**Kick-off: heavy-load flat transfer AGV, 150 t**

A wind turbine plant wants to move nacelles between line stations without its cranes. We build such vehicles to order, one customer at a time, and expect to sell 12 a year. Works cost should stay under €600,000 each.

**The load**
- 150 t on a steel stand, shared evenly by four feet 200 mm square.
- The feet stand in two rows 1,800 mm apart. Their spacing along the vehicle differs from stand to stand.
- The stand's bearing faces are 720 mm above the floor, and its legs leave 3,500 mm between them.
- The vehicle drives in underneath, picks the stand up and carries it with at least 25 mm under its legs. At a station it raises the stand by at least 120 mm. A full lift takes two minutes at most.

**The route**
- It must move lengthwise, sideways and turn on the spot, at 25 m/min loaded on the level.
- There is a 5% slope between halls, partly in the rain: IP54.
- The floor slab takes 15 t at any one wheel.
- A working day is 12 hours on its own energy, with about 1.5 hours of loaded driving.

**Limits**
- Overall length 9.1 m. Empty mass within the plant's 20 t crane.

**People and upkeep**
- One operator walks with it. Others cross its path, so it must stop for them by itself.
- If it dies under a load, the crew must be able to set the load down and tow the vehicle away.
- A wheel must be changeable at the plant without a pit or crane.

**Our means**
We have a general heavy-fabrication and machine shop with assembly and paint. Within reach are foundries, forges, moulders, extruders, sheet-metal and spring makers, gear cutters, heat treaters, platers, printing bureaus, and the usual hydraulic, drive and electrical suppliers.

**Design reasoning**

**What 150 t means at the floor**

With an estimated 18 t of its own, the vehicle presses on the floor with 168 t × 9.81 = 1,648 kN. Eight wheels would put 21 t on each, against the slab's 15 t. Twelve give 14 t, which leaves nothing for uneven sharing. Sixteen give 10.5 t, within a bought polyurethane wheel of 457 × 254 mm rated at 12.5 t.

On the 5% slope the weight pulls back with 82 kN. Rolling resistance, taken as 2%, adds 33 kN. The drives must give 115 kN.

**Getting under a 720 mm stand**

A lifting table above a fixed frame needs a second load-bearing deck. With 20 mm plate on 125 mm ribs, that adds 145 mm to a 670 mm vehicle, and 815 mm no longer goes under. So the whole body rises. The sixteen wheels form eight pairs, each under its own lift cylinder, which also serves as the pair's steering pivot.

The vehicle is 670 mm high lowered, carries at 760 mm and reaches 870 mm. The cylinder lines are 1,800 mm apart, directly under the stand's feet.

**Steering without steering motors**

Eight slewing drives would be the obvious way to turn the pairs, but they are eight more motors and gears to pay for. Each wheel already needs a motor. Driven against each other, two wheels 335 mm from the pivot give 2 × 2,100 / 0.2285 × 0.335 = 6.2 kNm, and 13 kNm at peak. Turning on the spot under full load is estimated to need 2.9 kNm at each wheel for six seconds. That is above the 2.1 kNm rating and below the 4.5 kNm peak. The cost aim decides for this layout.

Piston and rod turn in the barrel through ±135°, where an arm meets welded stops. A ball spline takes the angle to an encoder on the cylinder head.

**A wheel drive beside the axle**

Motor and reducer are 435 mm long together, and the carrier's cheeks stand 230 mm apart. Two drives in line with the axle don't fit. They lie side by side instead, one ahead and one behind, 332 mm from the axle, and a spur train of 20, 38 and 70 teeth brings the torque across.

With a 40:1 planetary reducer the ratio is 140. A 16.7 Nm motor gives 16.7 × 140 × 0.9 = 2.1 kNm, so sixteen wheels push with 147 kN. At peak the pinion sees 1,290 Nm / 0.04 m / cos 20° = 34 kN, against the reducer's 40 kN. The 30 Nm motor brakes hold 16 × 30 × 140 / 0.2285 = 294 kN.

Each pair rocks ±3° on an 80 mm hardened pin in bronze bushes, so both wheels stay on an uneven floor. At 237 kN the pin's two shear planes see 24 MPa.

**The lift**

Each cylinder carries up to 206 kN with the load evenly shared. A 160 mm bore gives 237 kN at 11.8 MPa. The 17 mm barrel wall sees 14 × 160 / (2 × 17) = 66 MPa at the 140 bar port relief. The stroke is 210 mm for 200 mm of lift, so the piston still turns on oil at the top.

Neighbouring cylinders are linked in pairs and ride on accumulators. A full lift takes 8 × 20,106 mm² × 200 mm = 32 L, and the accumulators take up to 8 L more. A 32 L/min pump does it in 1.25 minutes.

**A deck for feet that can stand anywhere along a line**

One foot brings 368 kN. A plain deck spanning 1,223 mm between girder and side wall would have to be about 44 mm thick to stay at the 320 MPa of a ribbed one, taking a metre of width as effective. After saving the ribs, that adds about 2.5 t to the estimated 18 t and breaks the 20 t limit. Instead a 20 mm deck lies on 25 mm ribs, both of S690 steel, with a bottom plate 545 mm below it and two girders between.

Openings on the wheel lines, for sensors and valves, get plugs and ribbed covers that bear a foot too. The middle channel carries no feet. It holds batteries, drives and controls under light aluminium hatches on foam seals.

**Energy, cables and hoses**

Loaded driving takes 33 kN × 0.5 m/s / 0.8 = 21 kW, or 31 kWh in 1.5 hours. Controls add about 12 kWh a day. Two 307 V, 100 Ah lithium iron phosphate packs hold 61 kWh.

Slip rings for sixteen motors would be costly. Each pair's two motor cables lie instead as a spiral in a flat closed pan. It gives 0.9 of a turn where 0.77 is needed. A tie arm leads the cables to the frame and follows the lift. Other leads and hoses run in lanes through holes in girders, webs and ribs, most of them bushed.

**People, and a dead vehicle**

The operator walks along with a radio remote. Four laser scanners under the corners watch ends and sides, and stop the vehicle at 0.5 m. Under a stand their fields must be narrowed, so it creeps there at 6 m/min, lengthwise only, with a contact edge across each end. Six stop buttons are spread round the walls. Above 100 mm of lift it may not travel, because the scanners would look over a person lying on the floor.

A hand pump and lowering valve sit behind the control door, clear of the load. A separate 24 V battery opens the wheel brakes, and there are two tow eyes at either end.

**Making twelve a year**

Twelve frames don't pay for tooling. The frame is mostly laser-cut plate, welded upside down on its deck. Welding distorts it, so the cylinder seats are milled after stress relief, by a portable mill.

The wheel drive is one design used sixteen times. At 192 a year a sand-casting pattern for the gear case pays; the draft is 2° and only flange, seal boss and holes are machined. Hubs, axles and pins are turned, with bearing seats ground in one holding. Gears are hobbed, case-hardened and ground in the bore. The 72 stop-button dishes are sintered from nylon powder, which needs no mould. Wheels, motors, reducers, valves, batteries and scanners are bought.

**Building and servicing it**

Cylinders are built on the bench and raised into their wells. Complete carriers follow from below, each held by one rocker pin. Valve trays come next, then the equipment in the middle channel, wall fittings, covers, mats and hatches.

For a wheel change the pair is turned by 90°, then the vehicle lifts fully and is set on blocks. The cylinder can't pull, so a flat jack under the cheek, 51 mm over the floor, must take the hub's weight off the wheel. The wheel slides off through an arch of 260 mm radius into the empty bay beside it. Laid flat it is 254 mm high, and leaves under a 280 mm skirt. It weighs 75 kg, and 26 mm leave no room for a trolley, so it leaves on a sliding sheet. The rib above has two M10 holes for a hand winch, which lowers and raises the wheel, to spare hands. Winch, jack and sheet come with the vehicle.

**Check against the brief**

- *150 t:* cylinders met, 206 of 237 kN with the load centred. On the level its centre may lie 0.3 m lengthwise or 0.15 m crosswise off the vehicle's middle before the fuller cylinders reach 237 kN, at 118 bar. The slope shifts it by 5% of its height, so a centre 3 m up has only 0.15 m left lengthwise, and nothing crosswise if the vehicle stands across the slope. How high does it lie on the plant's stands? Deck and ribs are estimated at up to 320 MPa under a foot. S355 yields at 345 MPa, and a proof load of 165 t would bring 352 MPa. Deck and ribs are therefore of S690 steel, which gives 690 / 320 = 2.2 against yield; it costs more, its welding has to be qualified, and the frame is stress-relieved below its tempering temperature. The covers over the valves, at 230 MPa, stay of S355. The welds of S690 tire as soon as those of S355, so their life under repeated loading must still be calculated. To be tested, with the strain measured as the load is raised.
- *15 t at a wheel:* met standing, 10.5 t shared evenly and 14.1 t at the 135 bar pump relief. The latter is above the wheel's own 12.5 t, so the controller refuses a lift over 118 bar, which is 12.4 t at the wheel. At 122 bar it would be 12.8 t, with the wheel unit's own mass, which is still to be weighed; if a pair weighs over 0.8 t, the limit must come down. The load's centre may therefore lie only 0.3 m off lengthwise and half that crosswise, and less on the slope. Over a bump a port relief at 160 bar would allow about 16.7 t. It is set to 140 bar, for 14.7 t; to be tested. That still passes the wheel's 12.5 t: its maker must allow such peaks, or a stronger wheel is needed.
- *Stand:* met. 40 mm free above when entering with 10 mm of lift, about 197 mm at each side, 40 mm under the legs when carrying on the level (25 asked), 150 mm of rise (120 asked).
- *Lift time:* met, 1.25 of two minutes.
- *25 m/min:* the drives reach 30 m/min at 3,000 rpm. With a stand aboard it is missed: the narrowed fields hold it to 6 m/min. Whether scanners outside the legs (see *Stopping for people*) allow it is to be tested.
- *All directions:* to be tested. The wheels can steer every way, but the torque for turning on the spot is unproven. With a stand aboard, sideways travel and turning also need scanner fields that leave out its legs; the narrowed ones allow lengthwise travel only. Without the outer scanners both are missed.
- *5% slope:* traction met, 147 against 115 kN; that needs a grip of 115 / 1,648 = 0.07, which wet polyurethane has. Crossing a sharp break is missed. Linked cylinders then differ by 1,900 × 0.025 = 48 mm, one passes the 100 mm travel limit, and the vehicle stops. The slope's ends must be eased. Can the plant round them to a radius of 400 m, which takes 20 m of floor at each end? A cylinder then moves only 950 × 1,900 / 400,000 = 4.5 mm from its 90 mm. At a leg 4 m from the middle the floor rises by 20 mm and the body by 6 mm, which leaves 26 of the 40 mm under it, against 25. What mats and deck give under the feet must still be worked out and made up by lift; a longer stand needs a gentler curve.
- *12 hours:* to be tested. The calculation gives 43 of 61 kWh, without slopes and lifts.
- *IP54:* to be tested.
- *Length:* met, 8,230 of 9,100 mm over the contact edges.
- *20 t crane:* not shown. The estimate is 18 t, but a rough sum of the drawn parts gives 19 t. To be summed piece by piece before release, then weighed.
- *Stopping for people:* missed with a stand aboard, otherwise to be tested. While it carries, the stand's legs hang in the scanners' plane, 0.2 m from the sides. The fields must leave them out, and a person behind a leg isn't seen. Four more scanners must hang outside the stand's corners, and loaded travel be barred without them; the stands need brackets, and the safety relay more inputs. Still to be worked out are brackets that suit every stand, the leads to the vehicle with their plugs, and fields that leave no gap behind a leg. Will the plant let its stands carry them? The scanners hang to 41 mm above the floor when lowered, and are the first thing debris will hit. They need a guard below their plane, which isn't in the model yet.
- *Rescue and wheel change:* provided for; to be tried on the first vehicle. A dead vehicle can't turn its pairs; how the crew sets them lengthwise for towing must still be worked out.
- *€600,000:* not costed; that must be done before release. Steering by the wheels, one repeated drive and a frame without tooling serve it.

The model that follows doesn't have the outer scanners and the scanner guards yet. We won't release it for building until they are in.

design.py (build123d, millimetres) builds the pieces and their assembly, and ends with product, the parts list, where each made piece names the folder of its shop programs. Part 1 of 6:

FILE: design.py
"""Heavy-load flat transfer AGV: 150 t on eight differential-steered wheel units, each on its own lift cylinder.
x runs across the deck and y along it; the control door is at the -y end."""
import math
from collections import namedtuple
from functools import cache

from build123d import *


def polar(radius, angle):
    return radius * math.cos(math.radians(angle)), radius * math.sin(math.radians(angle))


def circle_of(diameter, count, first=0):
    return [polar(diameter / 2, first + 360 * k / count) for k in range(count)]


def grid(width, height, x=0, y=0):
    return [(x + i * width / 2, y + j * height / 2) for i in (-1, 1) for j in (-1, 1)]


def both(*values):
    return sorted({sign * v for v in values for sign in (-1, 1)})


def stepped(z, *runs, edge=1, bore=False):
    """(radius, z) along a shaft or a bore from z on. Each run is (diameter, z at its end); edges that stand out are chamfered."""
    points, into = [], 1 if bore else -1
    for k, (d, end) in enumerate(runs):
        steps = [(runs[n][0] - d) / 2 * into if 0 <= n < len(runs) else edge for n in (k - 1, k + 1)]
        first, last = (max(0, min(edge, step)) for step in steps)
        points += [(d / 2 + into * first, z), (d / 2, z + first), (d / 2, end - last), (d / 2 + into * last, end)]
        z = end
    return [p for k, p in enumerate(points) if k == 0 or math.dist(p, points[k - 1]) > 1e-6]


# A turned piece: its outside and its bore as (radius, z), and its grooves as (diameter at the bottom, from z, to z).
Turned = namedtuple("Turned", "outside inside grooves inner_grooves", defaults=((), (), ()))

# ---------------------------------------------------------------- threads and screws
PITCH = {3: 0.5, 4: 0.7, 5: 0.8, 6: 1, 8: 1.25, 10: 1.5, 12: 1.75, 16: 2, 20: 2.5}
FREE = {3: 3.4, 4: 4.5, 5: 5.5, 6: 6.6, 8: 9, 10: 11, 12: 13.5, 16: 17.5, 20: 22}  # ISO 273 medium
CAP_HEAD = {3: 5.5, 4: 7, 5: 8.5, 6: 10, 8: 13, 10: 16, 12: 18, 16: 24, 20: 30}  # ISO 4762
BUTTON_HEAD = {4: 7.6, 5: 9.5, 6: 10.5}  # ISO 7380
SUNK_HEAD = {5: 11.2, 10: 22.4}  # ISO 10642
COUNTERBORE = {12: (20, 13), 16: (26, 17)}  # diameter, depth
G38, G38_PITCH, PORT_DEPTH = 16.66, 1.337, 14  # ISO 228 G3/8 oil port
G34, G34_PITCH = 26.44, 1.814  # ISO 228 G3/4
# Blind tapped holes, as (thread, depth)
SEAT_TAP, BARREL_TAP, POST_TAP, ENCODER_TAP, ROD_TAP, KEEPER_TAP = (20, 35), (16, 24), (6, 12), (4, 8), (12, 22), (10, 20)
CASE_TAP, IDLER_TAP, GEAR_TAP, WHEEL_TAP, CAP_TAP, MAT_TAP = (8, 18), (10, 20), (12, 21), (16, 29), (6, 15), (5, 13)
FINE = 1.5  # pitch of lamp, sounder and switch threads
DRILL_POINT, CENTRE_DEPTH, FIXTURE_HOLE = 140, 3.5, 6.8  # screws through the last hold a plate on the mill

# ---------------------------------------------------------------- body
LENGTH, WIDTH, HEIGHT, CORNER = 8000, 3100, 670, 180
PAYLOAD = 150000  # kg
CLEARANCE, MAT_T, DECK_T, FLOOR_T = 80, 5, 20, 20
DECK_Z, FLOOR_Z = HEIGHT - MAT_T - DECK_T, CLEARANCE + FLOOR_T  # the deck's underside, the bottom plate's top
WALL_T, WALL_INSET, WALL_BEND_R, SEAM_Y = 12, 15, 36, 3700
WALL_H = DECK_Z - FLOOR_Z
SIDE_X, END_Y = WIDTH / 2 - WALL_INSET, LENGTH / 2 - WALL_INSET
WALL_CORNER = CORNER - WALL_INSET * (2 - math.sqrt(2))
RAIL_T, RAIL_Z, RAIL_H, RAIL_END_X = 12, 570, 55, 1200
STRIP_T, STRIP_H, STRIP_L, STRIP_PITCH, STRIP_PAIR, STRIP_GAP = 3, 44, 7330, 267, 26, 1
STRIP_Z = RAIL_Z + RAIL_H / 2
STRIP_ROW = [STRIP_L / 2 - 15 - k * STRIP_PITCH for k in range(14)]
STRIP_SCREWS = [(y, STRIP_Z + dz) for k, s in enumerate(STRIP_ROW) for y in both(s) for dz in (both(STRIP_PAIR / 2) if k % 4 == 0 else (0,))]
STRIP_SLOT = 8  # the screw next to the middle locates a strip; under the others' heads it is slotted lengthwise
BUMPER_L, BUMPER_TUBE, BUMPER_WALL, BUMPER_R, BUMPER_Z, BUMPER_CAP_T = 2720, 60, 6, 9, 118, 3
EDGE_REACH, EDGE_FOOT, EDGE_LEAD_X, EDGE_LEAD_D = 70, 4, 1100, 14
EDGE_SCREWS = [(k * 320, -8) for k in range(-4, 5)]

# hatches and mats
HATCH_W, HATCH_T, HATCH_GAP, BRIDGE, DECK_END = 480, 6, 3, 160, 100
HATCH_L, LONG_HATCH_L, SHORT_HATCH_L = 1140, 1460, 1060
HATCH_LENGTHS = [HATCH_L] * 3 + [LONG_HATCH_L] + [SHORT_HATCH_L] * 2
HATCH_Y = [DECK_END - LENGTH / 2 + sum(HATCH_LENGTHS[:k]) + k * BRIDGE + length / 2 for k, length in enumerate(HATCH_LENGTHS)]
BRIDGE_Y = [y + (length + BRIDGE) / 2 for y, length in zip(HATCH_Y[:-1], HATCH_LENGTHS)]
LEDGE, LEDGE_T, HATCH_SEAL_T, HATCH_SEAL_GAP = 20, 8, 6, 4  # a hatch's screws squeeze its closed-cell foam by a third
HATCH_SCREW_X, HATCH_SCREW_END = 229, 40
SCUPPER, SCUPPERS = (100, 20), [(x, y) for x in both(280) for y in both(500, 2450, 3300)]  # under the mats; they drain the hatches' recesses into the wheel wells
HANDLE, HANDLE_CUP, HANDLE_T, HANDLE_FROM_END = (120, 76), (92, 50), 2, 120
HANDLE_SCREWS = grid(106, 62)
MAT_L, LONG_MAT_L, CENTRE_MAT_L, MAT_GAP, MAT_EDGE = 1000, 1300, 800, 2, 35
MAT_W = (WIDTH - HATCH_W) / 2
END_MAT_L = (LENGTH - CENTRE_MAT_L) / 2 - MAT_L - LONG_MAT_L
MAT_X, MAT_Y, END_MAT_Y = (HATCH_W + MAT_W) / 2, (CENTRE_MAT_L + MAT_L) / 2, (LENGTH - END_MAT_L) / 2
LONG_MAT_Y = MAT_Y + (MAT_L + LONG_MAT_L) / 2
END_STRIP_Y, END_STRIP_SCREWS = (LENGTH - DECK_END) / 2, [(x, 0) for x in both(HATCH_W / 2 - MAT_EDGE)]

# what the walls carry, as (along the wall, height)
END_SIGNALS = [(x, 523) for x in both(1242)]
END_LAMPS = [(x, 352) for x, _ in END_SIGNALS]
SOUNDERS = [(x, 238) for x, _ in END_SIGNALS]
SIDE_SIGNALS = [(y, 514) for y in both(1220, 3600)]
SIDE_LAMPS = [(y, 238) for y in both(0, 3065)]
LIFT_POINTS = [(y, 500) for y in both(1470)]
VENT, VENTS = (104, 24), [p for y in both(2070, 3340) for p in grid(154, 63, y, 238)]
SIGNAL, SIGNAL_STUD = (90, 54, 12), 16
LAMP_D, LAMP_LENS_D, LAMP_BODY_D, LAMP_DEPTH, LAMP_T, LAMP_SCREWS = 126, 76, 82, 35, 5, grid(77, 77)
SOUNDER_D, SOUNDER_THREAD = 48, 24
STOP_Z, DISH, DISH_BULGE, DISH_T, DISH_D, DISH_DEPTH, DISH_SCREWS = 472, 130, 4, 4, 106, 36, grid(112, 112)
SWITCH_THREAD, SWITCH_HOLE, PANEL_T = 22, 22.5, 4  # IEC 60947-5-1 mounting hole
RATING_PLATE, RATING_AT = (134, 95, 1), (1100, 352)
# Swivel hoist rings M36 for 11 t each: two of the four bear the vehicle's 18 t
LIFT_THREAD, LIFT_PITCH, LIFT_NOSE_D, LIFT_NECK_D, LIFT_BOSS_D, LIFT_BOSS_L = 36, 4, 50, 76, 90, 55
LIFT_PAD, LIFT_PAD_T = (220, 265), 25  # behind the wall, from the deck down and from a cross web in
LIFT_BOSS = Turned(stepped(-LIFT_BOSS_L, (LIFT_BOSS_D, -LIFT_PAD_T), (LIFT_NECK_D, 0), (LIFT_NOSE_D, WALL_T)), stepped(-LIFT_BOSS_L, (LIFT_THREAD, WALL_T), edge=0, bore=True))
# Four laser scanners look out from under the corners, each along half an end and half a side; their plane lies 25 under the bottom plate.
# Three pairs of push and pull screws aim each 0.25 degrees down, where 0.37 up meets the plate and 0.95 down the floor; an eighth of a turn is 0.05
SCANNERS, SCANNER_D, SCANNER_H, SCANNER_FLANGE, SCANNER_SCREWS = grid(2800, 7520), 110, 100, (150, 8), grid(92, 92)
SCANNER_HOOD, SCANNER_HOLE = (86, 70, 36), SCANNER_FLANGE[0] + 6  # the hood's two diameters and its height
MOUNT_D, MOUNT_BORE, MOUNT_T, MOUNT_GAP, MOUNT_CIRCLE, JACK_L = 210, 90, 6, 3, 184, 10
MOUNT_PULLS, MOUNT_JACKS = circle_of(MOUNT_CIRCLE, 3), circle_of(MOUNT_CIRCLE, 3, 14)
# A tow chain is hooked from below into two eyes at either end; loaded and with its brakes released, it rolls at 35 kN
TOW_EYES, TOW_EYE_D, TOW_HOLE_D, TOW_EYE_T = grid(800, 7720), 110, 45, 20

# control door, and the console behind it
DOOR_X, DOOR_Z, DOOR, DOOR_T, DOOR_GAP = -10, 380, (470, 350), 6, 2
HINGE_X, HINGE_OUT, HINGE, HINGE_T = DOOR_X + (DOOR[0] + DOOR_GAP) / 2, 8, 50, 5
HINGES = [(HINGE_X, DOOR_Z + dz) for dz in both(115)]
HINGE_SCREWS = grid(30, 30)
PANE, PANE_T, WINDOW = (302, 280), 4, (260, 238)
PANE_SCREWS = [(x, DOOR_Z + dz) for x in both(47, 142) for dz in both(131)] + [(x, DOOR_Z) for x in both(142)]
LATCHES, LATCH_THREAD, LATCH_SQUARE, CAM_T, CAM_REACH = [(-210, DOOR_Z + dz) for dz in both(143)], 16, 8, 5, 36
LATCH_TURN, LATCH_TOP, LATCH_LUG = 90, 24, (9, 4, 4)
PULLS, PULL_SCREWS, PULL_T = [(-190, DOOR_Z + dz) for dz in both(90)], [(11, dz) for dz in both(15)], 4
RADIO_AT, RADIO_PANE, RADIO_SLOT, RADIO_T = (-321, 384), (60, 186), (28, 150), 3
RADIO_SCREWS = [(RADIO_AT[0] + dx, RADIO_AT[1] + dz) for dx in both(24) for dz in both(0, 86)]
JAMB, JAMB_T, JAMB_LAP, DOOR_SEAL_T, DOOR_SEAL_W = (548, 410), 4, 17, 8, 8
CONSOLE, CONSOLE_DEPTH, CONSOLE_BEND_R = (528, 390), 110, 4
DISPLAY_AT, DISPLAY, DISPLAY_CUT, DISPLAY_SCREWS = (-75, 425), (216, 150), (184, 120), grid(200, 134)
CHARGE_AT, CHARGE_D, CHARGE_SCREWS = (-160, 285), 50, grid(56, 56)
SWITCH_Z, SWITCH_PLATE, SWITCH_PLATE_T, SWITCH_PLATE_X = 275, (320, 64), 2, 45
SWITCHES = [(x, SWITCH_Z) for x in (-60, 20, 100, 180)]  # key switch, reset button, socket of the remote's cable, key that releases the brakes
# What a rescue needs lies behind the door, clear of any load
ISOLATOR_AT, ISOLATOR, ISOLATOR_BODY, ISOLATOR_SCREWS, ISOLATOR_PLUGS = (110, 490), (124, 84), (96, 56, 80), grid(112, 72), both(24)
HAND_PUMP_AT, HAND_PUMP_SCREWS, HAND_PUMP_PORTS, HAND_PUMP_PORT = (175, 375), [(0, y) for y in both(55)], [(0, y) for y in both(20)], (20, 35)
PUMP_PAD, PUMP_PAD_T = (80, 140), 10
LOWERING_AT, LOWERING_D, LOWERING_FLANGE, LOWERING_SCREWS = (90, 375), 60, 76, grid(60, 60)
LOWERING_PORTS, LOWERING_PORT = circle_of(42, 4, 90), (16, 55)  # G1/4, 30 apart: hand pump, tank, pilot gallery, lift gallery

# ---------------------------------------------------------------- frame
LINE_X, ROW_PITCH = 900, 1900
ROWS = [ROW_PITCH * k for k in (-1.5, -0.5, 0.5, 1.5)]
WELL, WELL_D, WEB_T = 610, 1170, 15  # half a wheel well's length, its opening, the cross webs
GIRDER_X, GIRDER_T = 280, 20  # inner face
WELL_IN, WELL_OUT = GIRDER_X + GIRDER_T - LINE_X, SIDE_X - WALL_T - LINE_X  # a well's walls, from its swivel axis
SEAT, SEAT_T, SEAT_BORE, SEAT_BOLTS = 400, 48, 240, circle_of(320, 12, 15)
SEAT_Z, SEAT_FIXTURE = DECK_Z - SEAT_T, grid(350, 350)
SEAT_FACE_D, SEAT_STOCK = 376, 2  # the bolt face is cut level into the plate once the frame is welded
SEAT_RECESS, SEAT_WAY = 16, 170  # the pilot bore's depth, and the way to the sensors above it, whose rim bears the access plug under a stand's foot
ACCESS_D, ACCESS_GAP, ACCESS_THREAD = 280, 1, 8  # under the mats, over each cylinder's encoder and stroke sensor
# Two ribbed covers of 23 kg close each valve station, under the mats; they span between bay ribs that carry the long ribs on from well to well.
# A stand's feet go on the wheel lines; a quarter of the payload on a foot of 200 x 200 puts 230 MPa into one cover.
COVER_LEDGE, COVER_LEDGE_T, BAY = 20, 10, ROW_PITCH / 2 - WELL - WEB_T  # BAY: half a valve bay's length
COVER_OPENING = SEAT + 2 * COVER_LEDGE
COVER_RIB_T, COVER_RIB_H, COVER_RIB_END, COVER_RIB_BELLY = 15, 110, 30, 160
# At full lift and swivelled by 90 degrees, a wheel slides off its hub through an arch in the web and a way in the bottom plate,
# into the empty bay beside its well; there it is laid flat and drawn out under the skirt.
ARCH_R, WHEEL_WAY = 260, 480
RIB_T, RIB_H, RIB_PLAY = 25, 125, 1
RIB_Z, RIB_AT = DECK_Z - RIB_H, (SEAT + RIB_T) / 2
# A row of ribs backs the deck under a stand's feet, in the wells and through the empty bays; it stands just inboard of the wheel line, clear of the hoses
LINE_RIB_X, DEEP_RIB_Z = LINE_X - 45, DECK_Z - 180
# For a wheel change, a hand winch is screwed to the rib over the empty bay; its holes lie high, where a foot's load hardly stretches the rib
WINCH_THREAD, WINCH_Z, WINCH_HOLES = 10, DECK_Z - 35, both(40)
BAY_OPENING, END_OPENING, TRAY, TRAY_T = (800, 450), (800, 330), (880, 530), 10
TRAY_SCREWS = [(x, y) for x in both(0, 380) for y in both(247)]
LANE_Z, LANE_D, OIL_LANE_X, LAMP_LANE_X, TRUNK_X = 580, 70, 355, 1445, 220
GROMMET_D, MOTOR_LANE_X, END_LANE_Y, HOSE_HOLE_D = 100, 360, 3720, 44
CENTRE_LANE_Z, SENSOR_LANE_X, SENSOR_LANE_Z, SENSOR_LANE_D = 570, 112, 588, 24

# ---------------------------------------------------------------- lift cylinder and swivel
LIFT, CUSHION, SWIVEL, BORE, ROD_D, BARREL_D = 200, 10, 135, 160, 140, 194
STROKE = LIFT + CUSHION  # at full lift the piston still turns on oil, clear of the gland
CARRY = 90  # the lift at which it carries; above 100 it only rises and sinks
HEAD_D, HEAD_T, HEAD_SPIGOT, HEAD_FLAT, BARREL_RECESS = 370, 40, 8, 180, 3
HEAD_Z, HEAD_TOP = SEAT_Z - HEAD_T, SEAT_Z + HEAD_SPIGOT
OIL_Z, PORT_Z, OIL_WAY_D, OIL_WAY_Y = HEAD_Z + BARREL_RECESS, HEAD_Z + HEAD_T / 2, 11, 62
# The barrel is open at both ends, so that it is honed right through; its flange is screwed to the head, over an O-ring in the head's face.
BARREL_FLANGE_D, BARREL_FLANGE_T, BARREL_BOLTS = 284, 25, circle_of(250, 12, 15)
HEAD_CORD, HEAD_GROOVE_D, HEAD_GROOVE_W, HEAD_GROOVE_DEPTH = 5, 180, 6.6, 3.9
HEAD_PILOT, BARREL_SEAT, OIL_WAY_L, OIL_INLET_D = SEAT_BORE - 0.4, BARREL_FLANGE_D + 0.1, HEAD_FLAT - OIL_WAY_Y + 6, 9
LEAD_GROOVE, LEAD_GROOVE_Z, LEAD_GROOVE_ANGLE, LEAD_GROOVE_FROM = 16, 583, 60, 55
STROKE_SENSOR_AT, SENSOR_PLUG, ENCODER_PLUG = polar(56, 0), (0, 18, 15), (38, 3.5, 12)
PISTON_L, PISTON_DISH, PISTON_RECESS, PISTON_CROWN, ROD_SPIGOT = 70, 5, 18, 12, 100
PISTON_Z, ROD_TOP = OIL_Z - PISTON_L, OIL_Z - PISTON_RECESS - PISTON_CROWN
PISTON_SCREWS, ROD_HOLE = circle_of(66, 4, 45), (25, 240)
GLAND_Z, GLAND_TOP, GLAND_THREAD, GLAND_PITCH, BARREL_Z, THREAD_TOP = 190, PISTON_Z - STROKE, 170, 3, 200, 243
GLAND_PINS, GLAND_PIN = circle_of(170, 2), (8, 7)
# The barrel is wider than the piston seal where holes break into it, and a 15 degree cone leads the seal into the honed bore.
RELIEF_D, RELIEF_TOP, SEAL_LEAD_IN = BORE + 4, GLAND_TOP + 5, 7.5
# Two dog-point screws bear in a groove round the gland, at whatever angle it comes tight, so that the turning rod can't undo it.
LOCK_Z, LOCK_THREAD, LOCK_L, LOCK_DOG = 264, 12, 20, (8.5, 6)
LOCK_GROOVE = (BARREL_D - 2 * LOCK_L, LOCK_Z - 4.5, LOCK_Z + 4.5)
VENT_D, VENT_Z, VENT_TAP, VENT_PLUG_L = 4, GLAND_TOP + 2, (8, 10), 8
PISTON_BAND, PISTON_SEAL = (BORE - 3, OIL_Z - 36, OIL_Z - 6), (BORE - 15, PISTON_Z + 16, PISTON_Z + 24)
GLAND_BAND, WIPER = (ROD_D + 3, GLAND_Z + 18, GLAND_Z + 58), (ROD_D + 10, GLAND_Z + 4, GLAND_Z + 11)
SPIGOT_CORD, SPIGOT_RING = 5, (ROD_SPIGOT - 8, PISTON_Z + 18, PISTON_Z + 24.6)
SHAFT_D, SHAFT_BUSH_D, SHAFT_BUSH_L, SHAFT_SEAL_L = 10, 20, 20, 6
SHAFT_WAY, SHAFT_JOURNAL, SHAFT_BUSH_BORE = SHAFT_D + 0.5, SHAFT_D - 0.05, SHAFT_D + 0.03  # the bush's bore closes to 10 when it is pressed in
SPLINE_D, SPLINE_NUT, SPLINE_FLANGE, SPLINE_SCREWS, SPLINE_BALL = 13, (24, 36), (43, 7), circle_of(33, 4), 3  # ball spline, size 13, with flanged nut
# The nut floats: it hangs under a plate on two rubber-bushed sleeves, which pass the turn on, and give way sideways at 400 N a millimetre.
NUT_FLOAT, NUT_PLATE, NUT_PLATE_T, NUT_BAR, NUT_MOUNTS = 0.5, (44, 15), 5, (84, 18), circle_of(66, 2)  # the plate's diameter and bore
NUT_GROMMET, NUT_GROMMET_LIP, NUT_SLEEVE_D, NUT_SLEEVE_LIP = 10, (14, 2), 6, (12, 1)
CROWN_TOP, CROWN_BORE = ROD_TOP + PISTON_CROWN, SPLINE_FLANGE[0] + 4 * NUT_FLOAT
SPLINE_TOP, NUT_SLEEVE_L = CROWN_TOP + NUT_GROMMET_LIP[1], NUT_PLATE_T + 2 * NUT_GROMMET_LIP[1]
THRUST_D, THRUST_H, THRUST_WASHER = 18, 5.5, 1.5  # F10-18M; it takes the oil's 920 N from the shaft's shoulder into the bush
SHAFT_COLLAR_Z, SHAFT_Z, SHAFT_TOP = OIL_Z - 3, SPLINE_TOP - SPLINE_NUT[1] - STROKE - 2, HEAD_TOP + 37
ENCODER_D, ENCODER_H, ENCODER_SCREWS = 58, 28, circle_of(76, 2, 120)
Collar = namedtuple("Collar", "d length screw at")  # the slit collar of a clamping hub; at: where its screw's head bears
ENCODER_COLLAR = Collar(30, 8, 3, (4, 10, ENCODER_H + 5))

# ---------------------------------------------------------------- rocker and carrier
ROCK, PIN_Z, PIN_D, BUSH_D, BUSH_L, BUSH_FLANGE = 3, 125, 80, 92, 60, 15
BUSH_PRESS = 0.1  # a bush's bore closes by as much when it is pressed in
FOOT_D, FOOT_H, FOOT_W = 200, 120, 170
CHEEK_X, CHEEK_T, CHEEK_CORNER_R = 115, 35, 40
CARRIER_WEB_Y, CARRIER_WEB_T, CARRIER_WEB_Z, CARRIER_WEB_H = FOOT_W / 2 + BUSH_FLANGE + 0.75, 50, 58, 290
CARRIER_WEB_FIXTURE = grid(170, 230, 0, CARRIER_WEB_Z + CARRIER_WEB_H / 2)
PIN_HALF, PIN_OVER = CARRIER_WEB_Y + CARRIER_WEB_T, 26
KEEPER, KEEPER_T, KEEPER_BITE = (130, 44), 10, 10
KEEPER_Z = PIN_Z + PIN_D / 2 - KEEPER_BITE
KEEPER_SLOT, GREASE_WAY_L = (PIN_HALF - 0.3, PIN_HALF + KEEPER_T + 0.5), PIN_HALF + 5
KEEPER_SCREWS = [(x, KEEPER_Z + 27) for x in both(45)]
GREASE_WAY, NIPPLE_THREAD, NIPPLE_DEPTH, GREASE_OUTLET = 14.5, 16, 12, 5
PAD, PAD_T, PAD_Z = (60, 20), 12, 72  # the pads keep a hanging unit level; on the floor it rocks clear of them
ARM_T, ARM_ROOT, ARM_TIP, ARM_REACH, ARM_MEETS = 20, (108, 165), 40, 582, 564
STOP_T, STOP_SPAN = 25, (200, 460)
STOP_X, STOP_Y = (a + b for a, b in zip(polar(ARM_MEETS, 90 - SWIVEL), polar(ARM_TIP / 2, -SWIVEL)))

# ---------------------------------------------------------------- wheel drive; z runs outward from the cheek's face
WHEEL_D, WHEEL_W, TYRE_T, TYRE_CROWN, WHEEL_Z = 457, 254, 30, 1, 58
AXLE_Z = WHEEL_D / 2
MODULE, GEAR_TEETH, IDLER_TEETH, PINION_TEETH, BACKLASH, REDUCER_RATIO = 4, 70, 38, 20, 0.15, 40
RATIO = REDUCER_RATIO * GEAR_TEETH / PINION_TEETH
GEAR_RISE, GEAR_Z, GEAR_WEB_Z, GEAR_TOP = 15, 3, 16, 39  # the train rises toward the motor
IDLER_X = MODULE * (GEAR_TEETH + IDLER_TEETH) / 2
MOTOR_X = IDLER_X + MODULE * (IDLER_TEETH + PINION_TEETH) / 2
PILOT_D, AXLE_FLANGE_D, AXLE_FLANGE_T, AXLE_THREAD, AXLE_SCREWS = 100, 190, 30, 16, circle_of(155, 8, 22.5 - GEAR_RISE)
Bearing = namedtuple("Bearing", "bore outer z width")
INNER_BEARING, OUTER_BEARING, IDLER_BEARING = Bearing(100, 150, 60, 32), Bearing(80, 125, 235, 29), Bearing(40, 80, 8, 23)  # 32020 X, 32016 X, NUP 2208
NUT_THREAD, NUT_PITCH, NUT_Z, NUT_L = 75, 2, OUTER_BEARING.z + OUTER_BEARING.width, 22
AXLE_END = NUT_Z + NUT_L + 4
HUB_D, HUB_PILOT, HUB_NOSE, HUB_SHOULDER, HUB_END = 250, 200, 176, 120, NUT_Z + 4
CUP_PRESS, IDLER_PRESS = 0.05, 0.025  # the idler's bearing, of clearance C3, keeps 0.02 to 0.05 when fitted
GEAR_SCREWS, WHEEL_BOLTS, CAP_SCREWS = circle_of(226, 8, 22.5), circle_of(214, 8), circle_of(152, 4, 45)
WHEEL_FLANGE_T, CAP_FLANGE_T = 25, 8
OUTPUT_Z, OUTPUT_SPLINES, OUTPUT_D, OUTPUT_MAJOR, OUTPUT_SPLINE_W = -28, 8, 42, 48, 8  # ISO 14 spline 8 x 42 x 48
WASHER_D, WASHER_T, WASHER_Z = 52, 8, IDLER_BEARING.z + IDLER_BEARING.width
CIRCLIP = (83.5, WASHER_Z, WASHER_Z + 2.65)  # DIN 472 groove for an 80 bore
CASE_R, CASE_END_R, CASE_FLANGE, CASE_WALL, CASE_DRAFT = 151, 85, 26, 6, 2  # inside radii round gear and pinion
GASKET_T, CASE_Z, CASE_FLANGE_TOP, CASE_ROOF, CASE_TOP = 1, 0.85, 11, 45, 51  # the raw roof clears gears and wheel by 6
SEAL_D, SEAL_Z, SEAL_L, SEAL_BOSS_D, SEAL_LIP_D = 280, CASE_ROOF + 3, 15, 298, 262
CASE_FLANK = math.degrees(math.acos((CASE_R - CASE_END_R) / MOTOR_X))
CASE_FILLET, CASE_SCREW_OUT, DOWEL_D, DOWEL_L = 3, 17, 8, 24
CHEEK_TOP = AXLE_Z + polar(MOTOR_X, GEAR_RISE)[1] + CASE_END_R + CASE_FLANGE


def round_case(share, side):
    """A place on the case's flange, part of the way along one flank."""
    x, y = polar(CASE_R + share * (CASE_END_R - CASE_R) + CASE_SCREW_OUT, side * CASE_FLANK)
    return x + share * MOTOR_X, y


CASE_SCREWS = [polar(CASE_R + CASE_SCREW_OUT, a) for a in both(145)] + [round_case(share, side) for share in (0, 0.5, 1) for side in (-1, 1)] + [(MOTOR_X + CASE_END_R + CASE_SCREW_OUT, 0)]
CASE_DOWELS = [polar(CASE_R + CASE_SCREW_OUT, 180), round_case(0.75, 1)]
REDUCER_D, REDUCER_NOSE, REDUCER_L, REDUCER_CIRCLE = 176, 170, 200, circle_of(145, 4, 45)
REDUCER_SEAT, REDUCER_Z = REDUCER_NOSE + 2, 1 - CHEEK_T  # a spot face in the cheek's inner side
REDUCER_SCREWS = [(MOTOR_X + x, y) for x, y in REDUCER_CIRCLE]
MOTOR_FLANGE, MOTOR_FLANGE_T, MOTOR_PILOT, MOTOR_SCREWS = 180, 18, 114.3, circle_of(200, 4, 45)  # 180-frame servo flange
MOTOR_L, MOTOR_SHAFT_D, MOTOR_SHAFT_L, MOTOR_PLUG = 235, 35, 79, (-40, 122, -69)  # the mouth of its angled plug
MOTOR_Z = REDUCER_Z - REDUCER_L
INPUT_COLLAR = Collar(76, 20, 8, (10, 26, MOTOR_Z + 20))

# ---------------------------------------------------------------- cable pan and tie arm
# A unit's two motor cables lie like a clock's spring in a flat, closed pan. Its floor and collar turn with the carrier; its lid and rim ride on the collar,
# and the tie arm keeps them from turning. The spiral gives 0.9 of a turn for the 0.77 of swivel and lift; the arm swings with lift and rocker, and carries the cables to the frame.
MOTOR_CABLE, CLAMP_PITCH = 16, 16  # the cables lie so far to either side of their lane
PAN_D, PAN_BORE, PAN_T, PAN_ROOM, PAN_POSTS, POST_H = 790, 250, 3, 20, grid(2 * CHEEK_X + CHEEK_T, 100), 45
PAN_Z = CHEEK_TOP + POST_H
PAN_LID_Z = PAN_Z + PAN_T + PAN_ROOM
MOTOR_LANE_Z = PAN_LID_Z - MOTOR_CABLE / 2
COLLAR_D, COLLAR_LEAD_R, COLLAR_LEAD_ANGLE, COLLAR_STEP = 340, 80, 45, 30  # each cable leaves the spiral by a curve and a flat of the collar
PAN_LID_BORE, PAN_SPACER_D, PAN_SPACER_T, PAN_KEEPER_D = 304, 302, 4, 330  # the acetal spacer has room to grow when it is warm
RIM_T, RIM_H, RIM_MOUTH, RIM_LAP = 3, 18, 62, 3  # the rim is a volute of two half circles, and the cables come in between its ends
CLIP_AT, CLIP_D, CLIP_W, CLIP_TAB, CLIP_T = (-153, 85), 20, 15, 17, 3
PAN_SLOT, PAN_SLOT_Y = (84, 22), -5
CLAMP, CLAMP_Y, CLAMP_SINK, PAN_EAR = (52, 25, 18), -30, 5, (-60, -15)
TIE_X, TIE_Y, TIE_L, TIE_T, TIE_H, TIE_BEND_R = 420, 30, 500, 4, 16, 4  # x and y of its ball
TIE_EYE_D, TIE_HOLE = 24, 6.4
GUIDE, GUIDE_Y, GUIDE_HOLE, GUIDE_SINK = (60, 25, 26), (300, 440), 18, 6  # from the ball; the cables slide 8 in them over the lift
BALL_BORE, BALL_D, BALL_W, BALL_RING = 6, 13, 9, (16, 5)  # GE 6 FW
TIE_LUG = (12, 100, 16)
PIVOT_D, PIVOT_L, PIVOT_THREAD, PIVOT_HEAD = 8, 16, (6, 11), (13, 5.5)  # ISO 7379 shoulder screw
KNUCKLE, KNUCKLE_PITCH = 15, 20  # square bar, which plays on that screw's shoulder
KNUCKLE_AT = (TIE_X - (TIE_T + PIVOT_L) / 2, TIE_Y + TIE_L + KNUCKLE_PITCH)
BRACKET_W, BRACKET_T, BRACKET_END = 24, 10, 10

# ---------------------------------------------------------------- turned pieces
BARREL = Turned(stepped(BARREL_Z, (BARREL_D, OIL_Z)),
                stepped(BARREL_Z, (GLAND_THREAD, THREAD_TOP + 6), (RELIEF_D, RELIEF_TOP), bore=True, edge=1.5)[:-2] + [(RELIEF_D / 2, RELIEF_TOP)]
                + stepped(RELIEF_TOP + SEAL_LEAD_IN - 1.5, (BORE, OIL_Z), bore=True, edge=1.5)[1:], (), [(GLAND_THREAD + 1, THREAD_TOP, THREAD_TOP + 6)])
BARREL_FLANGE = Turned(stepped(OIL_Z - BARREL_FLANGE_T, (BARREL_FLANGE_D, OIL_Z)), stepped(OIL_Z - BARREL_FLANGE_T, (BARREL_D + 0.2, OIL_Z), bore=True))
GLAND = Turned(stepped(GLAND_Z, (BARREL_D - 4, BARREL_Z), (GLAND_THREAD, THREAD_TOP - 1), (RELIEF_D - 0.1, GLAND_TOP), edge=2), stepped(GLAND_Z, (ROD_D + 0.6, GLAND_TOP), bore=True),
               [(GLAND_THREAD - 5, BARREL_Z, BARREL_Z + 6), LOCK_GROOVE], [GLAND_BAND, WIPER])
PISTON = Turned(stepped(PISTON_Z, (BORE - 0.6, OIL_Z)),
                [(ROD_SPIGOT / 2 + 1.5, PISTON_Z)] + stepped(PISTON_Z + 4, (ROD_SPIGOT, ROD_TOP), (CROWN_BORE, CROWN_TOP), (88, OIL_Z - PISTON_DISH), (BORE - 20, OIL_Z), bore=True)[1:],
                [PISTON_BAND, PISTON_SEAL])
ROD = Turned(stepped(PIN_Z - FOOT_H / 2, (FOOT_D, PIN_Z + FOOT_H / 2), (ROD_D - 0.1, PISTON_Z - 0.2), (ROD_SPIGOT - 0.14, ROD_TOP)), (), [SPIGOT_RING])
SHAFT_BUSH = Turned(stepped(SHAFT_COLLAR_Z, (28, OIL_Z), (SHAFT_BUSH_D + 0.04, OIL_Z + SHAFT_BUSH_L), edge=0.5), stepped(SHAFT_COLLAR_Z, (SHAFT_BUSH_BORE, OIL_Z + SHAFT_BUSH_L), edge=0.5, bore=True))
ROCKER_BUSH = Turned(stepped(-BUSH_L, (BUSH_D + BUSH_PRESS, 0), (BUSH_D + 12, BUSH_FLANGE)), stepped(-BUSH_L, (PIN_D + BUSH_PRESS + 0.02, BUSH_FLANGE), bore=True))
ROCKER_PIN = Turned(stepped(-PIN_HALF, (PIN_D - 0.05, PIN_HALF + PIN_OVER), edge=3))
AXLE = Turned(stepped(-CHEEK_T + 5, (PILOT_D - 0.06, 0), (AXLE_FLANGE_D, AXLE_FLANGE_T), (116, INNER_BEARING.z), (INNER_BEARING.bore - 0.02, INNER_BEARING.z + INNER_BEARING.width + 2),
                      (90, OUTER_BEARING.z - 4), (OUTER_BEARING.bore - 0.02, NUT_Z - 2), (NUT_THREAD, AXLE_END), edge=1.5), (), [(NUT_THREAD - 3, NUT_Z - 2, NUT_Z + 2)])
HUB = Turned(stepped(GEAR_TOP - 6, (HUB_PILOT - 0.1, GEAR_TOP), (HUB_D, HUB_SHOULDER), (HUB_NOSE - 0.12, HUB_END)),
             stepped(GEAR_TOP - 6, (INNER_BEARING.outer - CUP_PRESS, INNER_BEARING.z + INNER_BEARING.width), (136, HUB_SHOULDER), (114, OUTER_BEARING.z), (OUTER_BEARING.outer - CUP_PRESS, HUB_END), bore=True))
HUB_CAP = Turned(stepped(HUB_END - 3, (OUTER_BEARING.outer - 0.2, HUB_END), (HUB_NOSE - 4, HUB_END + CAP_FLANGE_T), (124, AXLE_END + 10)), stepped(HUB_END - 3, (112, AXLE_END + 4), bore=True)[:-2] + [(56, AXLE_END + 4), (0, AXLE_END + 4)])
WHEEL_GEAR = Turned(stepped(GEAR_Z, (MODULE * (GEAR_TEETH + 2), GEAR_TOP), edge=0), stepped(GEAR_Z, (246, GEAR_WEB_Z), (HUB_PILOT, GEAR_TOP), bore=True))
IDLER = Turned(stepped(GEAR_Z, (MODULE * (IDLER_TEETH + 2), GEAR_TOP), edge=0), stepped(GEAR_Z, (72, IDLER_BEARING.z), (IDLER_BEARING.outer - IDLER_PRESS, GEAR_TOP), bore=True), (), [CIRCLIP])
PINION = Turned(stepped(OUTPUT_Z, (64, GEAR_Z - 1), (MODULE * (PINION_TEETH + 2), GEAR_TOP), edge=0), stepped(OUTPUT_Z, (OUTPUT_D, WASHER_Z), (WASHER_D + 2, GEAR_TOP), bore=True))
IDLER_PIN = Turned(stepped(-CHEEK_T + 2, (IDLER_BEARING.bore + 0.05, 0), (WASHER_D, IDLER_BEARING.z), (IDLER_BEARING.bore, WASHER_Z - 1)))
END_WASHER = Turned(stepped(0, (WASHER_D, WASHER_T), edge=0.5), [(FREE[10] / 2, 0), (FREE[10] / 2, WASHER_T - (SUNK_HEAD[10] - FREE[10]) / 2), (SUNK_HEAD[10] / 2, WASHER_T)])

# ---------------------------------------------------------------- oil and electrics
TRAY_Y = ROW_PITCH / 2  # the valve tray's middle, from a swivel axis
BLOCK, BLOCK_AT, BLOCK_SCREWS = (200, 80, 50), (25, TRAY_Y - 130), [(-85, -28), (85, 28)]
LINK_PORT, CYLINDER_PORT, ACCUMULATOR_PORT = -65, -25, 70
SEAT_VALVE_H, COIL_REACH, FITTING_H = 60, 72, 30
IO_BLOCK, IO_SOCKETS, IO_ROW, IO_TOP, IO_SCREWS = (320, 60, 30), [45 * k - 85 for k in range(-1, 6)], 14, 42, [(x, 0) for x in both(115)]
SAFE_BLOCK, SAFE_BLOCK_AT, SAFE_SOCKETS, SAFE_SCREWS = (120, 60, IO_BLOCK[2]), (300, 0), both(25), [(x, 0) for x in both(50)]  # sockets for the stroke sensors, and for the safety bus
# The tank is filled with 55 L; cylinders and accumulators draw 40, and strainers and return tube stay under the rest.
TANK, TANK_T, TANK_BEND_R, TANK_BASE_T, TANK_FLANGE_T, TANK_LID_T, TANK_Y = (410, 390, 385), 3, 4, 12, 10, 12, 3083
TANK_LID, TANK_MOUTH, LID_GASKET_T, LID_GASKET_GAP = (TANK[0] + 12, TANK[1] + 12), (356, 336), 2, 1.7
TANK_SCREWS, TANK_RIM = grid(360, TANK[1] + 28), FLOOR_Z + TANK_BASE_T + TANK[2]
TANK_DEPTH = TANK[2] + TANK_FLANGE_T + LID_GASKET_GAP + TANK_LID_T
TANK_TOP = FLOOR_Z + TANK_BASE_T + TANK_DEPTH
LID_SCREWS = grid(386, 366) + grid(128, 366) + grid(386, 122)
SUCTION_AT, RESCUE_AT, FILTER_AT, BREATHER_AT, TANK_IO_AT = (110, 110), (0, 30), (-130, 100), (150, -10), (0, -115)
DIP_D, STRAINER, STRAINER_Z, STRAINER_THREAD_L = 22, (60, 65), 75 - TANK_DEPTH, 12  # z of a strainer's top, from the lid's
DRAIN_AT, DRAIN_HOLE_D = (0, -120), 50  # the plug is reached through the bottom plate
PUMP_AT, PUMP_AXIS, PUMP_SCREWS = (110, 3620), 110, grid(170, 80, 0, -80)
BANK_AT, BANK, BANK_STATIONS, BANK_SCREWS = (-115, 3590), (80, 520, 80), [52 * k - 150 for k in range(8)], [(0, y) for y in both(272)]
BATTERY, BATTERY_Y, BATTERY_SCREWS = (400, 1030, 430), (HATCH_Y[2], 880), grid(320, 1060)
POWER_BOX, POWER_BOX_Y, POWER_BOX_SCREWS = (360, 220, 360), 160, grid(390, 160)
EARTH_AT, EARTH_LUG = (-130, 302), (16, 2, 24)  # on a spot that is masked from the paint; the lug's reach, thickness and height
SERVO, SERVO_Y, SERVO_SCREWS = (340, 150, 240), [1740 + 200 * k for k in range(5)], [(x, 0) for x in both(188)]
STANDBY, STANDBY_Y = (SERVO[0], 110, 190), -2500  # the rescue battery
LUG_T, PLUG_H = 5, 20  # mounting lugs and plugs of bought boxes
SHELF, SHELF_Y, SHELF_T, SHELF_FOOT, SHELF_BEND_R = (350, 760, 220), -3230, 5, 40, 6
SHELF_SCREWS, SHELF_Z = grid(SHELF[0] + SHELF_FOOT + 10, SHELF[1] - 80), FLOOR_Z + SHELF[2]
Device = namedtuple("Device", "at size plugs")  # on the shelf
CONVERTER = Device((0, 290), (260, 130, 70), [(x, 0) for x in (-60, 20, 100, -100, -20)])
PLC = Device((0, 130), (260, 110, 80), [(x, 0) for x in both(15, 45, 75, 105)])
SAFETY_RELAY = Device((0, -10), (200, 110, 90), [(x, y) for y in (-35, 35, 0) for x in both(15, 45, 75)])
RECEIVER = Device((0, -130), (160, 90, 50), [(x, 0) for x in both(0, 45)])
BOARD, BOARD_T, BOARD_AT, BOARD_SCREWS, STANDOFF_H = (160, 100), 1.6, (0, -280), [(x, y) for x in both(0, 74) for y in both(44)], 12
BOARD_HOLE, BOARD_SUPPLY, BOARD_INPUTS = 3.2, (-45, 38), (30, 38)
BOARD_OUTPUTS = [(x, -38) for x in both(16, 36, 56)]  # signal lamps, work lamps and sounders: left, then right


def moved(points, x, y):
    return [(x + a, y + b) for a, b in points]


def lugs(device):
    return [(x, 0) for x in both(device.size[0] / 2 + 10)]


def around(pattern, centres):
    return [p for centre in centres for p in moved(pattern, *centre)]


def hatch_screws(length):
    last = length / 2 - HATCH_SCREW_END
    return [(x, y) for x in both(HATCH_SCREW_X) for y in both(last / 3, last)]


def mat_screws(length, corner=0):
    """At the corners of a mat on the right, and halfway along its edges; two where a corner is cut off."""
    x, y, cut = MAT_W / 2 - MAT_EDGE, length / 2 - MAT_EDGE, corner - MAT_EDGE * (2 - math.sqrt(2))
    return [(-x, -y), (-x, 0), (-x, y), (LINE_X - MAT_X, -y), (LINE_X - MAT_X, y), (x, -y), (x, 0)] + ([(x - cut, y), (x, y - cut)] if corner else [(x, y)])


AXES = [(x, y) for x in both(LINE_X) for y in ROWS]
MAT_ROWS = [(0, CENTRE_MAT_L, 0), (MAT_Y, MAT_L, 0), (LONG_MAT_Y, LONG_MAT_L, 0), (END_MAT_Y, END_MAT_L, CORNER)]
MAT_SCREWS = sorted({(i * (MAT_X + x), j * (row + y)) for row, length, corner in MAT_ROWS for x, y in mat_screws(length, corner) for i in (-1, 1) for j in (-1, 1)})
MAT_SCREWS += around(END_STRIP_SCREWS, [(0, y) for y in both(END_STRIP_Y)])
DECK_SCREWS = [at for at in MAT_SCREWS if min(math.dist(at, axis) for axis in AXES) > ACCESS_D / 2]
PLUG_SCREW = (0, ROWS[-1] - END_MAT_Y + END_MAT_L / 2 - MAT_EDGE)  # one screw of each end mat goes into an access plug
BAYS = [(x, y) for x in both(LINE_X) for y in both(ROW_PITCH)]
SERVOS = [(0, -y) for y in SERVO_Y[:4]] + [(0, y) for y in SERVO_Y]  # four rear, four front, and the pump's

# Tapped holes, by thread size.
FLOOR_TAPS = {8: around(SERVO_SCREWS, SERVOS + [(0, STANDBY_Y)]) + moved(SHELF_SCREWS, 0, SHELF_Y) + moved(POWER_BOX_SCREWS, 0, POWER_BOX_Y) + moved(BANK_SCREWS, *BANK_AT)
              + moved(TANK_SCREWS, 0, TANK_Y) + [EARTH_AT], 10: around(TRAY_SCREWS, BAYS) + moved(PUMP_SCREWS, *PUMP_AT), 12: around(BATTERY_SCREWS, [(0, y) for y in BATTERY_Y]),
              6: [(x + math.copysign(1, x) * a, y + b) for x, y in SCANNERS for a, b in MOUNT_PULLS]}
LEDGE_TAPS = {5: [at for y, length in zip(HATCH_Y, HATCH_LENGTHS) for at in moved(hatch_screws(length), 0, y)]}
SIDE_TAPS = {5: around(LAMP_SCREWS, SIDE_LAMPS) + moved(DISH_SCREWS, 0, STOP_Z)}
FRONT_TAPS = {5: around(LAMP_SCREWS, END_LAMPS), SOUNDER_THREAD: SOUNDERS}
REAR_TAPS = {**FRONT_TAPS, 5: FRONT_TAPS[5] + around(HINGE_SCREWS[2:], HINGES), 4: RADIO_SCREWS}
DOOR_TAPS = {4: PANE_SCREWS + around(PULL_SCREWS, PULLS), 5: around(HINGE_SCREWS[:2], HINGES), LATCH_THREAD: LATCHES}
CONSOLE_TAPS = {4: moved(DISPLAY_SCREWS, *DISPLAY_AT) + moved(CHARGE_SCREWS, *CHARGE_AT) + moved(ISOLATOR_SCREWS, *ISOLATOR_AT) + moved(LOWERING_SCREWS, *LOWERING_AT)}
PAN_TAPS, PAN_LID_TAPS = {4: [(s * (CLIP_AT[0] + CLIP_TAB), s * CLIP_AT[1]) for s in (1, -1)]}, {5: [(MOTOR_LANE_X, CLAMP_Y)]}
COLLAR_HOLES = {FREE[6]: PAN_POSTS, FREE[4]: PAN_TAPS[4]}  # the second pair clears the tips of the clips' screws
TIE_TAPS = {6: [(MOTOR_LANE_X - TIE_X, y) for y in GUIDE_Y]}
TRAY_BLOCK_SCREWS = moved(BLOCK_SCREWS, BLOCK_AT[0], BLOCK_AT[1] - TRAY_Y)
TRAY_TAPS = {8: TRAY_BLOCK_SCREWS + [(-x, -y) for x, y in TRAY_BLOCK_SCREWS], 5: IO_SCREWS + moved(SAFE_SCREWS, *SAFE_BLOCK_AT)}
LID_TAPS = {5: moved(IO_SCREWS, *TANK_IO_AT), G34: [SUCTION_AT, RESCUE_AT, FILTER_AT, BREATHER_AT]}
SHELF_TAPS = {5: [p for device in (CONVERTER, PLC, SAFETY_RELAY, RECEIVER) for p in moved(lugs(device), *device.at)], 3: moved(BOARD_SCREWS, *BOARD_AT)}

# ---------------------------------------------------------------- plugs and ports of bought parts
STUD_L, CONTACT_L, DISPLAY_DEPTH, KNOB_OUT, CAM_Z = 30, 45, 40, 44, -WALL_T - JAMB_T - CAM_T - 0.1
SERVO_BUS, SERVO_CAN, SERVO_STOP, SERVO_RELEASE, SERVO_OUT = (130, 35), (-130, 35), (-85, 45), (85, 45), 45
SERVO_PLUGS = [(x, s * y) for x, y in (SERVO_BUS, SERVO_CAN, SERVO_STOP, SERVO_RELEASE) for s in (-1, 1)] + [(x, 0) for x in both(SERVO_OUT)]
STANDBY_PLUGS = [(x, 0) for x in (-120, -60, SERVO_RELEASE[0])]  # charging, key, brakes
BATTERY_PLUGS, BATTERY_PLUG_Y, POWER_ROW = (-70, 0, 70), BATTERY[1] / 2 - 60, 80  # minus, battery manager, plus
# rear bus, front bus, charging, converter, control, earth, to and from the isolator; then the batteries
POWER_PLUGS = [(150, 80), (150, -80), (110, 80), (105, -10), (-140, 0), (-140, 80), (-28, 0), (28, 0)] + [(x, y) for x in BATTERY_PLUGS for y in both(POWER_ROW)]
ELBOW, FILTER_PORT, FILTER_SIDE_PORT = (45, 28), (65, 50), 60  # reach and height of their hose ends
PUMP_PLUG, PUMP_PORTS, PUMP_PORT_Z = (120, 225), [(0, -220), (0, -165)], 180
BANK_PORTS, LIFT_VALVE_H = [(24, -200), (-15, -200), (24, -238), (-15, -238)], 125  # pump, tank, raise and lower by hand
BANK_FILTER, BANK_LINK, BANK_LINK_H = (72, -195), (72, -245), 150


# ================================================================ sketches and cutters that many pieces share
UP = (Align.CENTER, Align.CENTER, Align.MIN)
DOWN = (Align.CENTER, Align.CENTER, Align.MAX)
CUT = Mode.SUBTRACT


def half_section(turned):
    """The section of a turned piece on one side of its axis."""
    outside, inside = list(turned.outside), list(turned.inside)
    back = inside[::-1] or [(0, outside[0][1])]
    if not inside or inside[-1][0] == 0:
        back.insert(0, (0, outside[-1][1]))
    with BuildSketch(Plane.XZ) as section:
        with BuildLine():
            Polyline(*outside, *back, close=True)
        make_face()
        for d, low, high in turned.grooves:
            with Locations((d / 2, low)):
                Rectangle(d, high - low, align=Align.MIN, mode=CUT)
        for d, low, high in turned.inner_grooves:
            with Locations((0, low)):
                Rectangle(d / 2, high - low, align=Align.MIN, mode=CUT)
    return section.sketch


def round_section(z, *runs, bore=0, edge=0):
    """The half section of a bought round part: runs as for a shaft, and a plain bore."""
    return half_section(Turned(stepped(z, *runs, edge=edge), [(bore / 2, z), (bore / 2, runs[-1][1])] if bore else ()))


def point_length(d):
    return d / 2 / math.tan(math.radians(DRILL_POINT / 2))


def tap_drill(d, pitch=None):
    return {G38: 15.25, G34: 24.5}.get(d) or round(d - (pitch or PITCH[d]) + 0.01, 1)


def drilled_depth(depth, pitch):
    return math.ceil(depth + 3 * pitch)


@cache
def blind_hole(d, depth):
    """A drilled hole from z = 0 down, with the drill's point."""
    with BuildPart() as hole:
        revolve(half_section(Turned([(0.001, -depth - point_length(d)), (d / 2, -depth), (d / 2, 0)])), Axis.Z)
    return hole.part


def centre_hole():
    """For the lathe's tailstock, from z = 0 down."""
    with BuildPart() as hole:
        Cone(0, CENTRE_DEPTH * math.tan(math.radians(30)), CENTRE_DEPTH, align=DOWN)
    return hole.part


@cache
def tapped_hole(d, depth, pitch=None):
    """A blind tapped hole from z = 0 down."""
    with BuildPart() as hole:
        Cylinder(d / 2, depth, align=DOWN)
        add(blind_hole(tap_drill(d, pitch), drilled_depth(depth, pitch or PITCH[d])))
    return hole.part


@cache
def fitted_bore(d, depth, edge=1, through=True):
    """A bore from z = 0 down, with a lead-in at its mouth, and at its far end if it goes through."""
    line = stepped(-depth, (d, 0), edge=edge, bore=True)
    with BuildPart() as hole:
        revolve(half_section(Turned(line if through else [(d / 2, -depth), *line[2:]])), Axis.Z)
    return hole.part


def circles(by_size):
    """Round holes: {diameter: places}."""
    with BuildSketch() as holes:
        for d, places in by_size.items():
            with Locations(*places):
                Circle(d / 2)
    return holes.sketch


def deck_outline():
    with BuildSketch() as outline:
        Rectangle(WIDTH, LENGTH)
        chamfer(outline.vertices(), CORNER)
    return outline.sketch


def bent_section(outer_line, t, radius):
    """The section of a bent plate: it lies to the left of the line through its outer corners."""
    points = [Vector(p) for p in outer_line]
    ways = [(b - a).normalized() for a, b in zip(points, points[1:])]
    lefts = [Vector(-w.Y, w.X) for w in ways]
    mitres = [lefts[0], *((a + b) / (1 + a.dot(b)) for a, b in zip(lefts, lefts[1:])), lefts[-1]]
    inner = [p + m * t for p, m in zip(points, mitres)]
    with BuildSketch() as section:
        with BuildLine():
            Polyline(*points, *inner[::-1], close=True)
        make_face()
        for k in range(1, len(points) - 1):
            turns_left = ways[k - 1].cross(ways[k]).Z > 0
            for corner, outside in ((points[k], turns_left), (inner[k], not turns_left)):
                fillet(section.vertices().sort_by_distance(corner)[0], radius + t * outside)
    return section.sketch


def case_outline(grow):
    """The outline round wheel gear and pinion, grown from the inside of the gear case."""
    big, small = CASE_R + grow, CASE_END_R + grow
    a, b = polar(big, CASE_FLANK), moved([polar(small, CASE_FLANK)], MOTOR_X, 0)[0]
    with BuildSketch() as outline:
        with BuildLine():
            ThreePointArc(a, (-big, 0), (a[0], -a[1]))
            Line((a[0], -a[1]), (b[0], -b[1]))
            ThreePointArc((b[0], -b[1]), (MOTOR_X + small, 0), b)
            Line(b, a)
        make_face()
    return outline.sketch


def tooth_gaps(teeth, z):
    """The gaps of a 20 degree involute gear, with a tooth on +x."""
    pitch_r, pressure = MODULE * teeth / 2, math.radians(20)
    base, root, tip = pitch_r * math.cos(pressure), pitch_r - 1.25 * MODULE, pitch_r + MODULE + 0.2

    def flank(r, side):
        roll = math.acos(min(1, base / r))
        half = (math.pi * MODULE + 2 * BACKLASH) / (4 * pitch_r) + math.tan(roll) - roll - math.tan(pressure) + pressure
        return polar(r, side * math.degrees(half))

    # the hob's rounded tip leaves the root's corners filled
    knee, corners = root + MODULE * (0.15 + 4.5 / teeth), [Vector(flank(root, side)) - (0, side * MODULE * (0.07 + 3 / teeth)) for side in (-1, 1)]
    start = max(base, knee)
    with BuildSketch() as gap:
        with BuildLine():
            for side in (-1, 1):
                ThreePointArc(*(flank(r, side) for r in (start, 0.55 * start + 0.45 * tip, tip)))
                if base > knee:
                    Line(flank(knee, side), flank(start, side))
            Polyline(flank(knee, -1), *corners, flank(knee, 1))
            Polyline(flank(tip, -1), (tip + MODULE, 0), flank(tip, 1))
        make_face()
    with BuildSketch(Plane.XY.offset(z)) as gaps:
        with PolarLocations(0, teeth, 180 / teeth):
            add(gap.sketch)
    return gaps.sketch


# ================================================================ frame
def make_deck():
    with BuildPart() as deck:
        with BuildSketch():
            add(deck_outline())
            for y, length in zip(HATCH_Y, HATCH_LENGTHS):
                with Locations((0, y)):
                    RectangleRounded(HATCH_W, length, 10, mode=CUT)
            with Locations(*SCUPPERS):
                SlotOverall(*SCUPPER, mode=CUT)
            with Locations(*AXES):
                Circle(ACCESS_D / 2, mode=CUT)
            with Locations(*BAYS):
                RectangleRounded(COVER_OPENING, COVER_OPENING, 10, mode=CUT)
        extrude(amount=DECK_T)
        with Locations(*[(*at, DECK_T) for at in DECK_SCREWS]):
            add(tapped_hole(*MAT_TAP), mode=CUT)
    return deck.part


def make_access_plug():
    """Lies on the cylinder seat, flush with the deck; a screw in its middle lifts it out"""
    with BuildPart() as plug:
        Cylinder(ACCESS_D / 2 - ACCESS_GAP, DECK_T, align=UP)
        Hole(ACCESS_THREAD / 2)
        with Locations((*PLUG_SCREW, DECK_T)):
            add(tapped_hole(*MAT_TAP), mode=CUT)
    return plug.part


BAY_LEDGE = COVER_OPENING + 3 * COVER_LEDGE


def make_bay_ledge():
    with BuildPart() as ledge:
        with BuildSketch():
            RectangleRounded(BAY_LEDGE, BAY_LEDGE, 20)
            RectangleRounded(SEAT, SEAT, 20, mode=CUT)
        extrude(amount=COVER_LEDGE_T)
    return ledge.part


def make_bay_rib():
    """Bears the ledge under the covers' ends, from cross web to cross web."""
    with BuildPart() as rib:
        with BuildSketch():
            add(upright(-BAY, BAY, RIB_Z))
            with Locations((0, DECK_Z)):
                Rectangle(BAY_LEDGE + 2 * RIB_PLAY, 2 * COVER_LEDGE_T, mode=CUT)
        extrude(amount=RIB_T)
    return rib.part


def make_bay_cover():
    """Lies on its ledge, flush with the deck; a screw in its middle lifts it out"""
    with BuildPart() as cover:
        with BuildSketch():
            RectangleRounded(COVER_OPENING - 2 * ACCESS_GAP, COVER_OPENING / 2 - 2 * ACCESS_GAP, 10)
        extrude(amount=DECK_T)
        Hole(ACCESS_THREAD / 2)
    return cover.part


def make_cover_rib():
    """Deepest in the middle; its ends just pass the ledge."""
    end = SEAT / 2 - 2 * ACCESS_GAP
    half = [(COVER_RIB_BELLY / 2, -COVER_RIB_H), (end, -COVER_RIB_END), (end, 0)]
    with BuildPart() as rib:
        with BuildSketch():
            Polygon(*half, *[(-x, y) for x, y in half[::-1]], align=None)
        extrude(amount=COVER_RIB_T)
    return rib.part


def make_bottom_plate():
    with BuildPart() as plate:
        with BuildSketch():
            add(deck_outline())
            with Locations(*[(0, y) for y in both(LENGTH / 2)]):
                Rectangle(BUMPER_L + 4, 2 * WALL_INSET, mode=CUT)
            add(circles({WELL_D: AXES, SCANNER_HOLE: SCANNERS, TOW_HOLE_D: TOW_EYES, DRAIN_HOLE_D: moved([DRAIN_AT], 0, TANK_Y)}), mode=CUT)
            with Locations(*BAYS, *[(x, 0) for x in both(LINE_X)]):
                RectangleRounded(*BAY_OPENING, 50, mode=CUT)
            with Locations(*[(x, y) for x in both(LINE_X) for y in both(END_LANE_Y)]):
                RectangleRounded(*END_OPENING, 50, mode=CUT)
            for start, end in ((-END_LANE_Y, ROWS[0]), ROWS[1:3], (ROWS[3], END_LANE_Y)):
                with Locations(*[(x, (start + end) / 2) for x in both(LINE_X)]):
                    Rectangle(WHEEL_WAY, end - start, mode=CUT)
            add(circles(FLOOR_TAPS), mode=CUT)
        extrude(amount=FLOOR_T)
    return plate.part


def make_tow_eye():
    """Doubles the bottom plate round a hole for a tow hook."""
    with BuildPart() as eye:
        Cylinder(TOW_EYE_D / 2, TOW_EYE_T, align=UP)
        Hole(TOW_HOLE_D / 2)
    return eye.part


def make_hatch_ledge():
    with BuildPart() as ledge:
        with BuildSketch():
            Rectangle(2 * GIRDER_X, 2 * (END_Y - WALL_T))
            for y, length in zip(HATCH_Y, HATCH_LENGTHS):
                with Locations((0, y)):
                    RectangleRounded(HATCH_W - 2 * LEDGE, length - 2 * LEDGE, 10, mode=CUT)
            add(circles(LEDGE_TAPS), mode=CUT)
        extrude(amount=LEDGE_T)
    return ledge.part
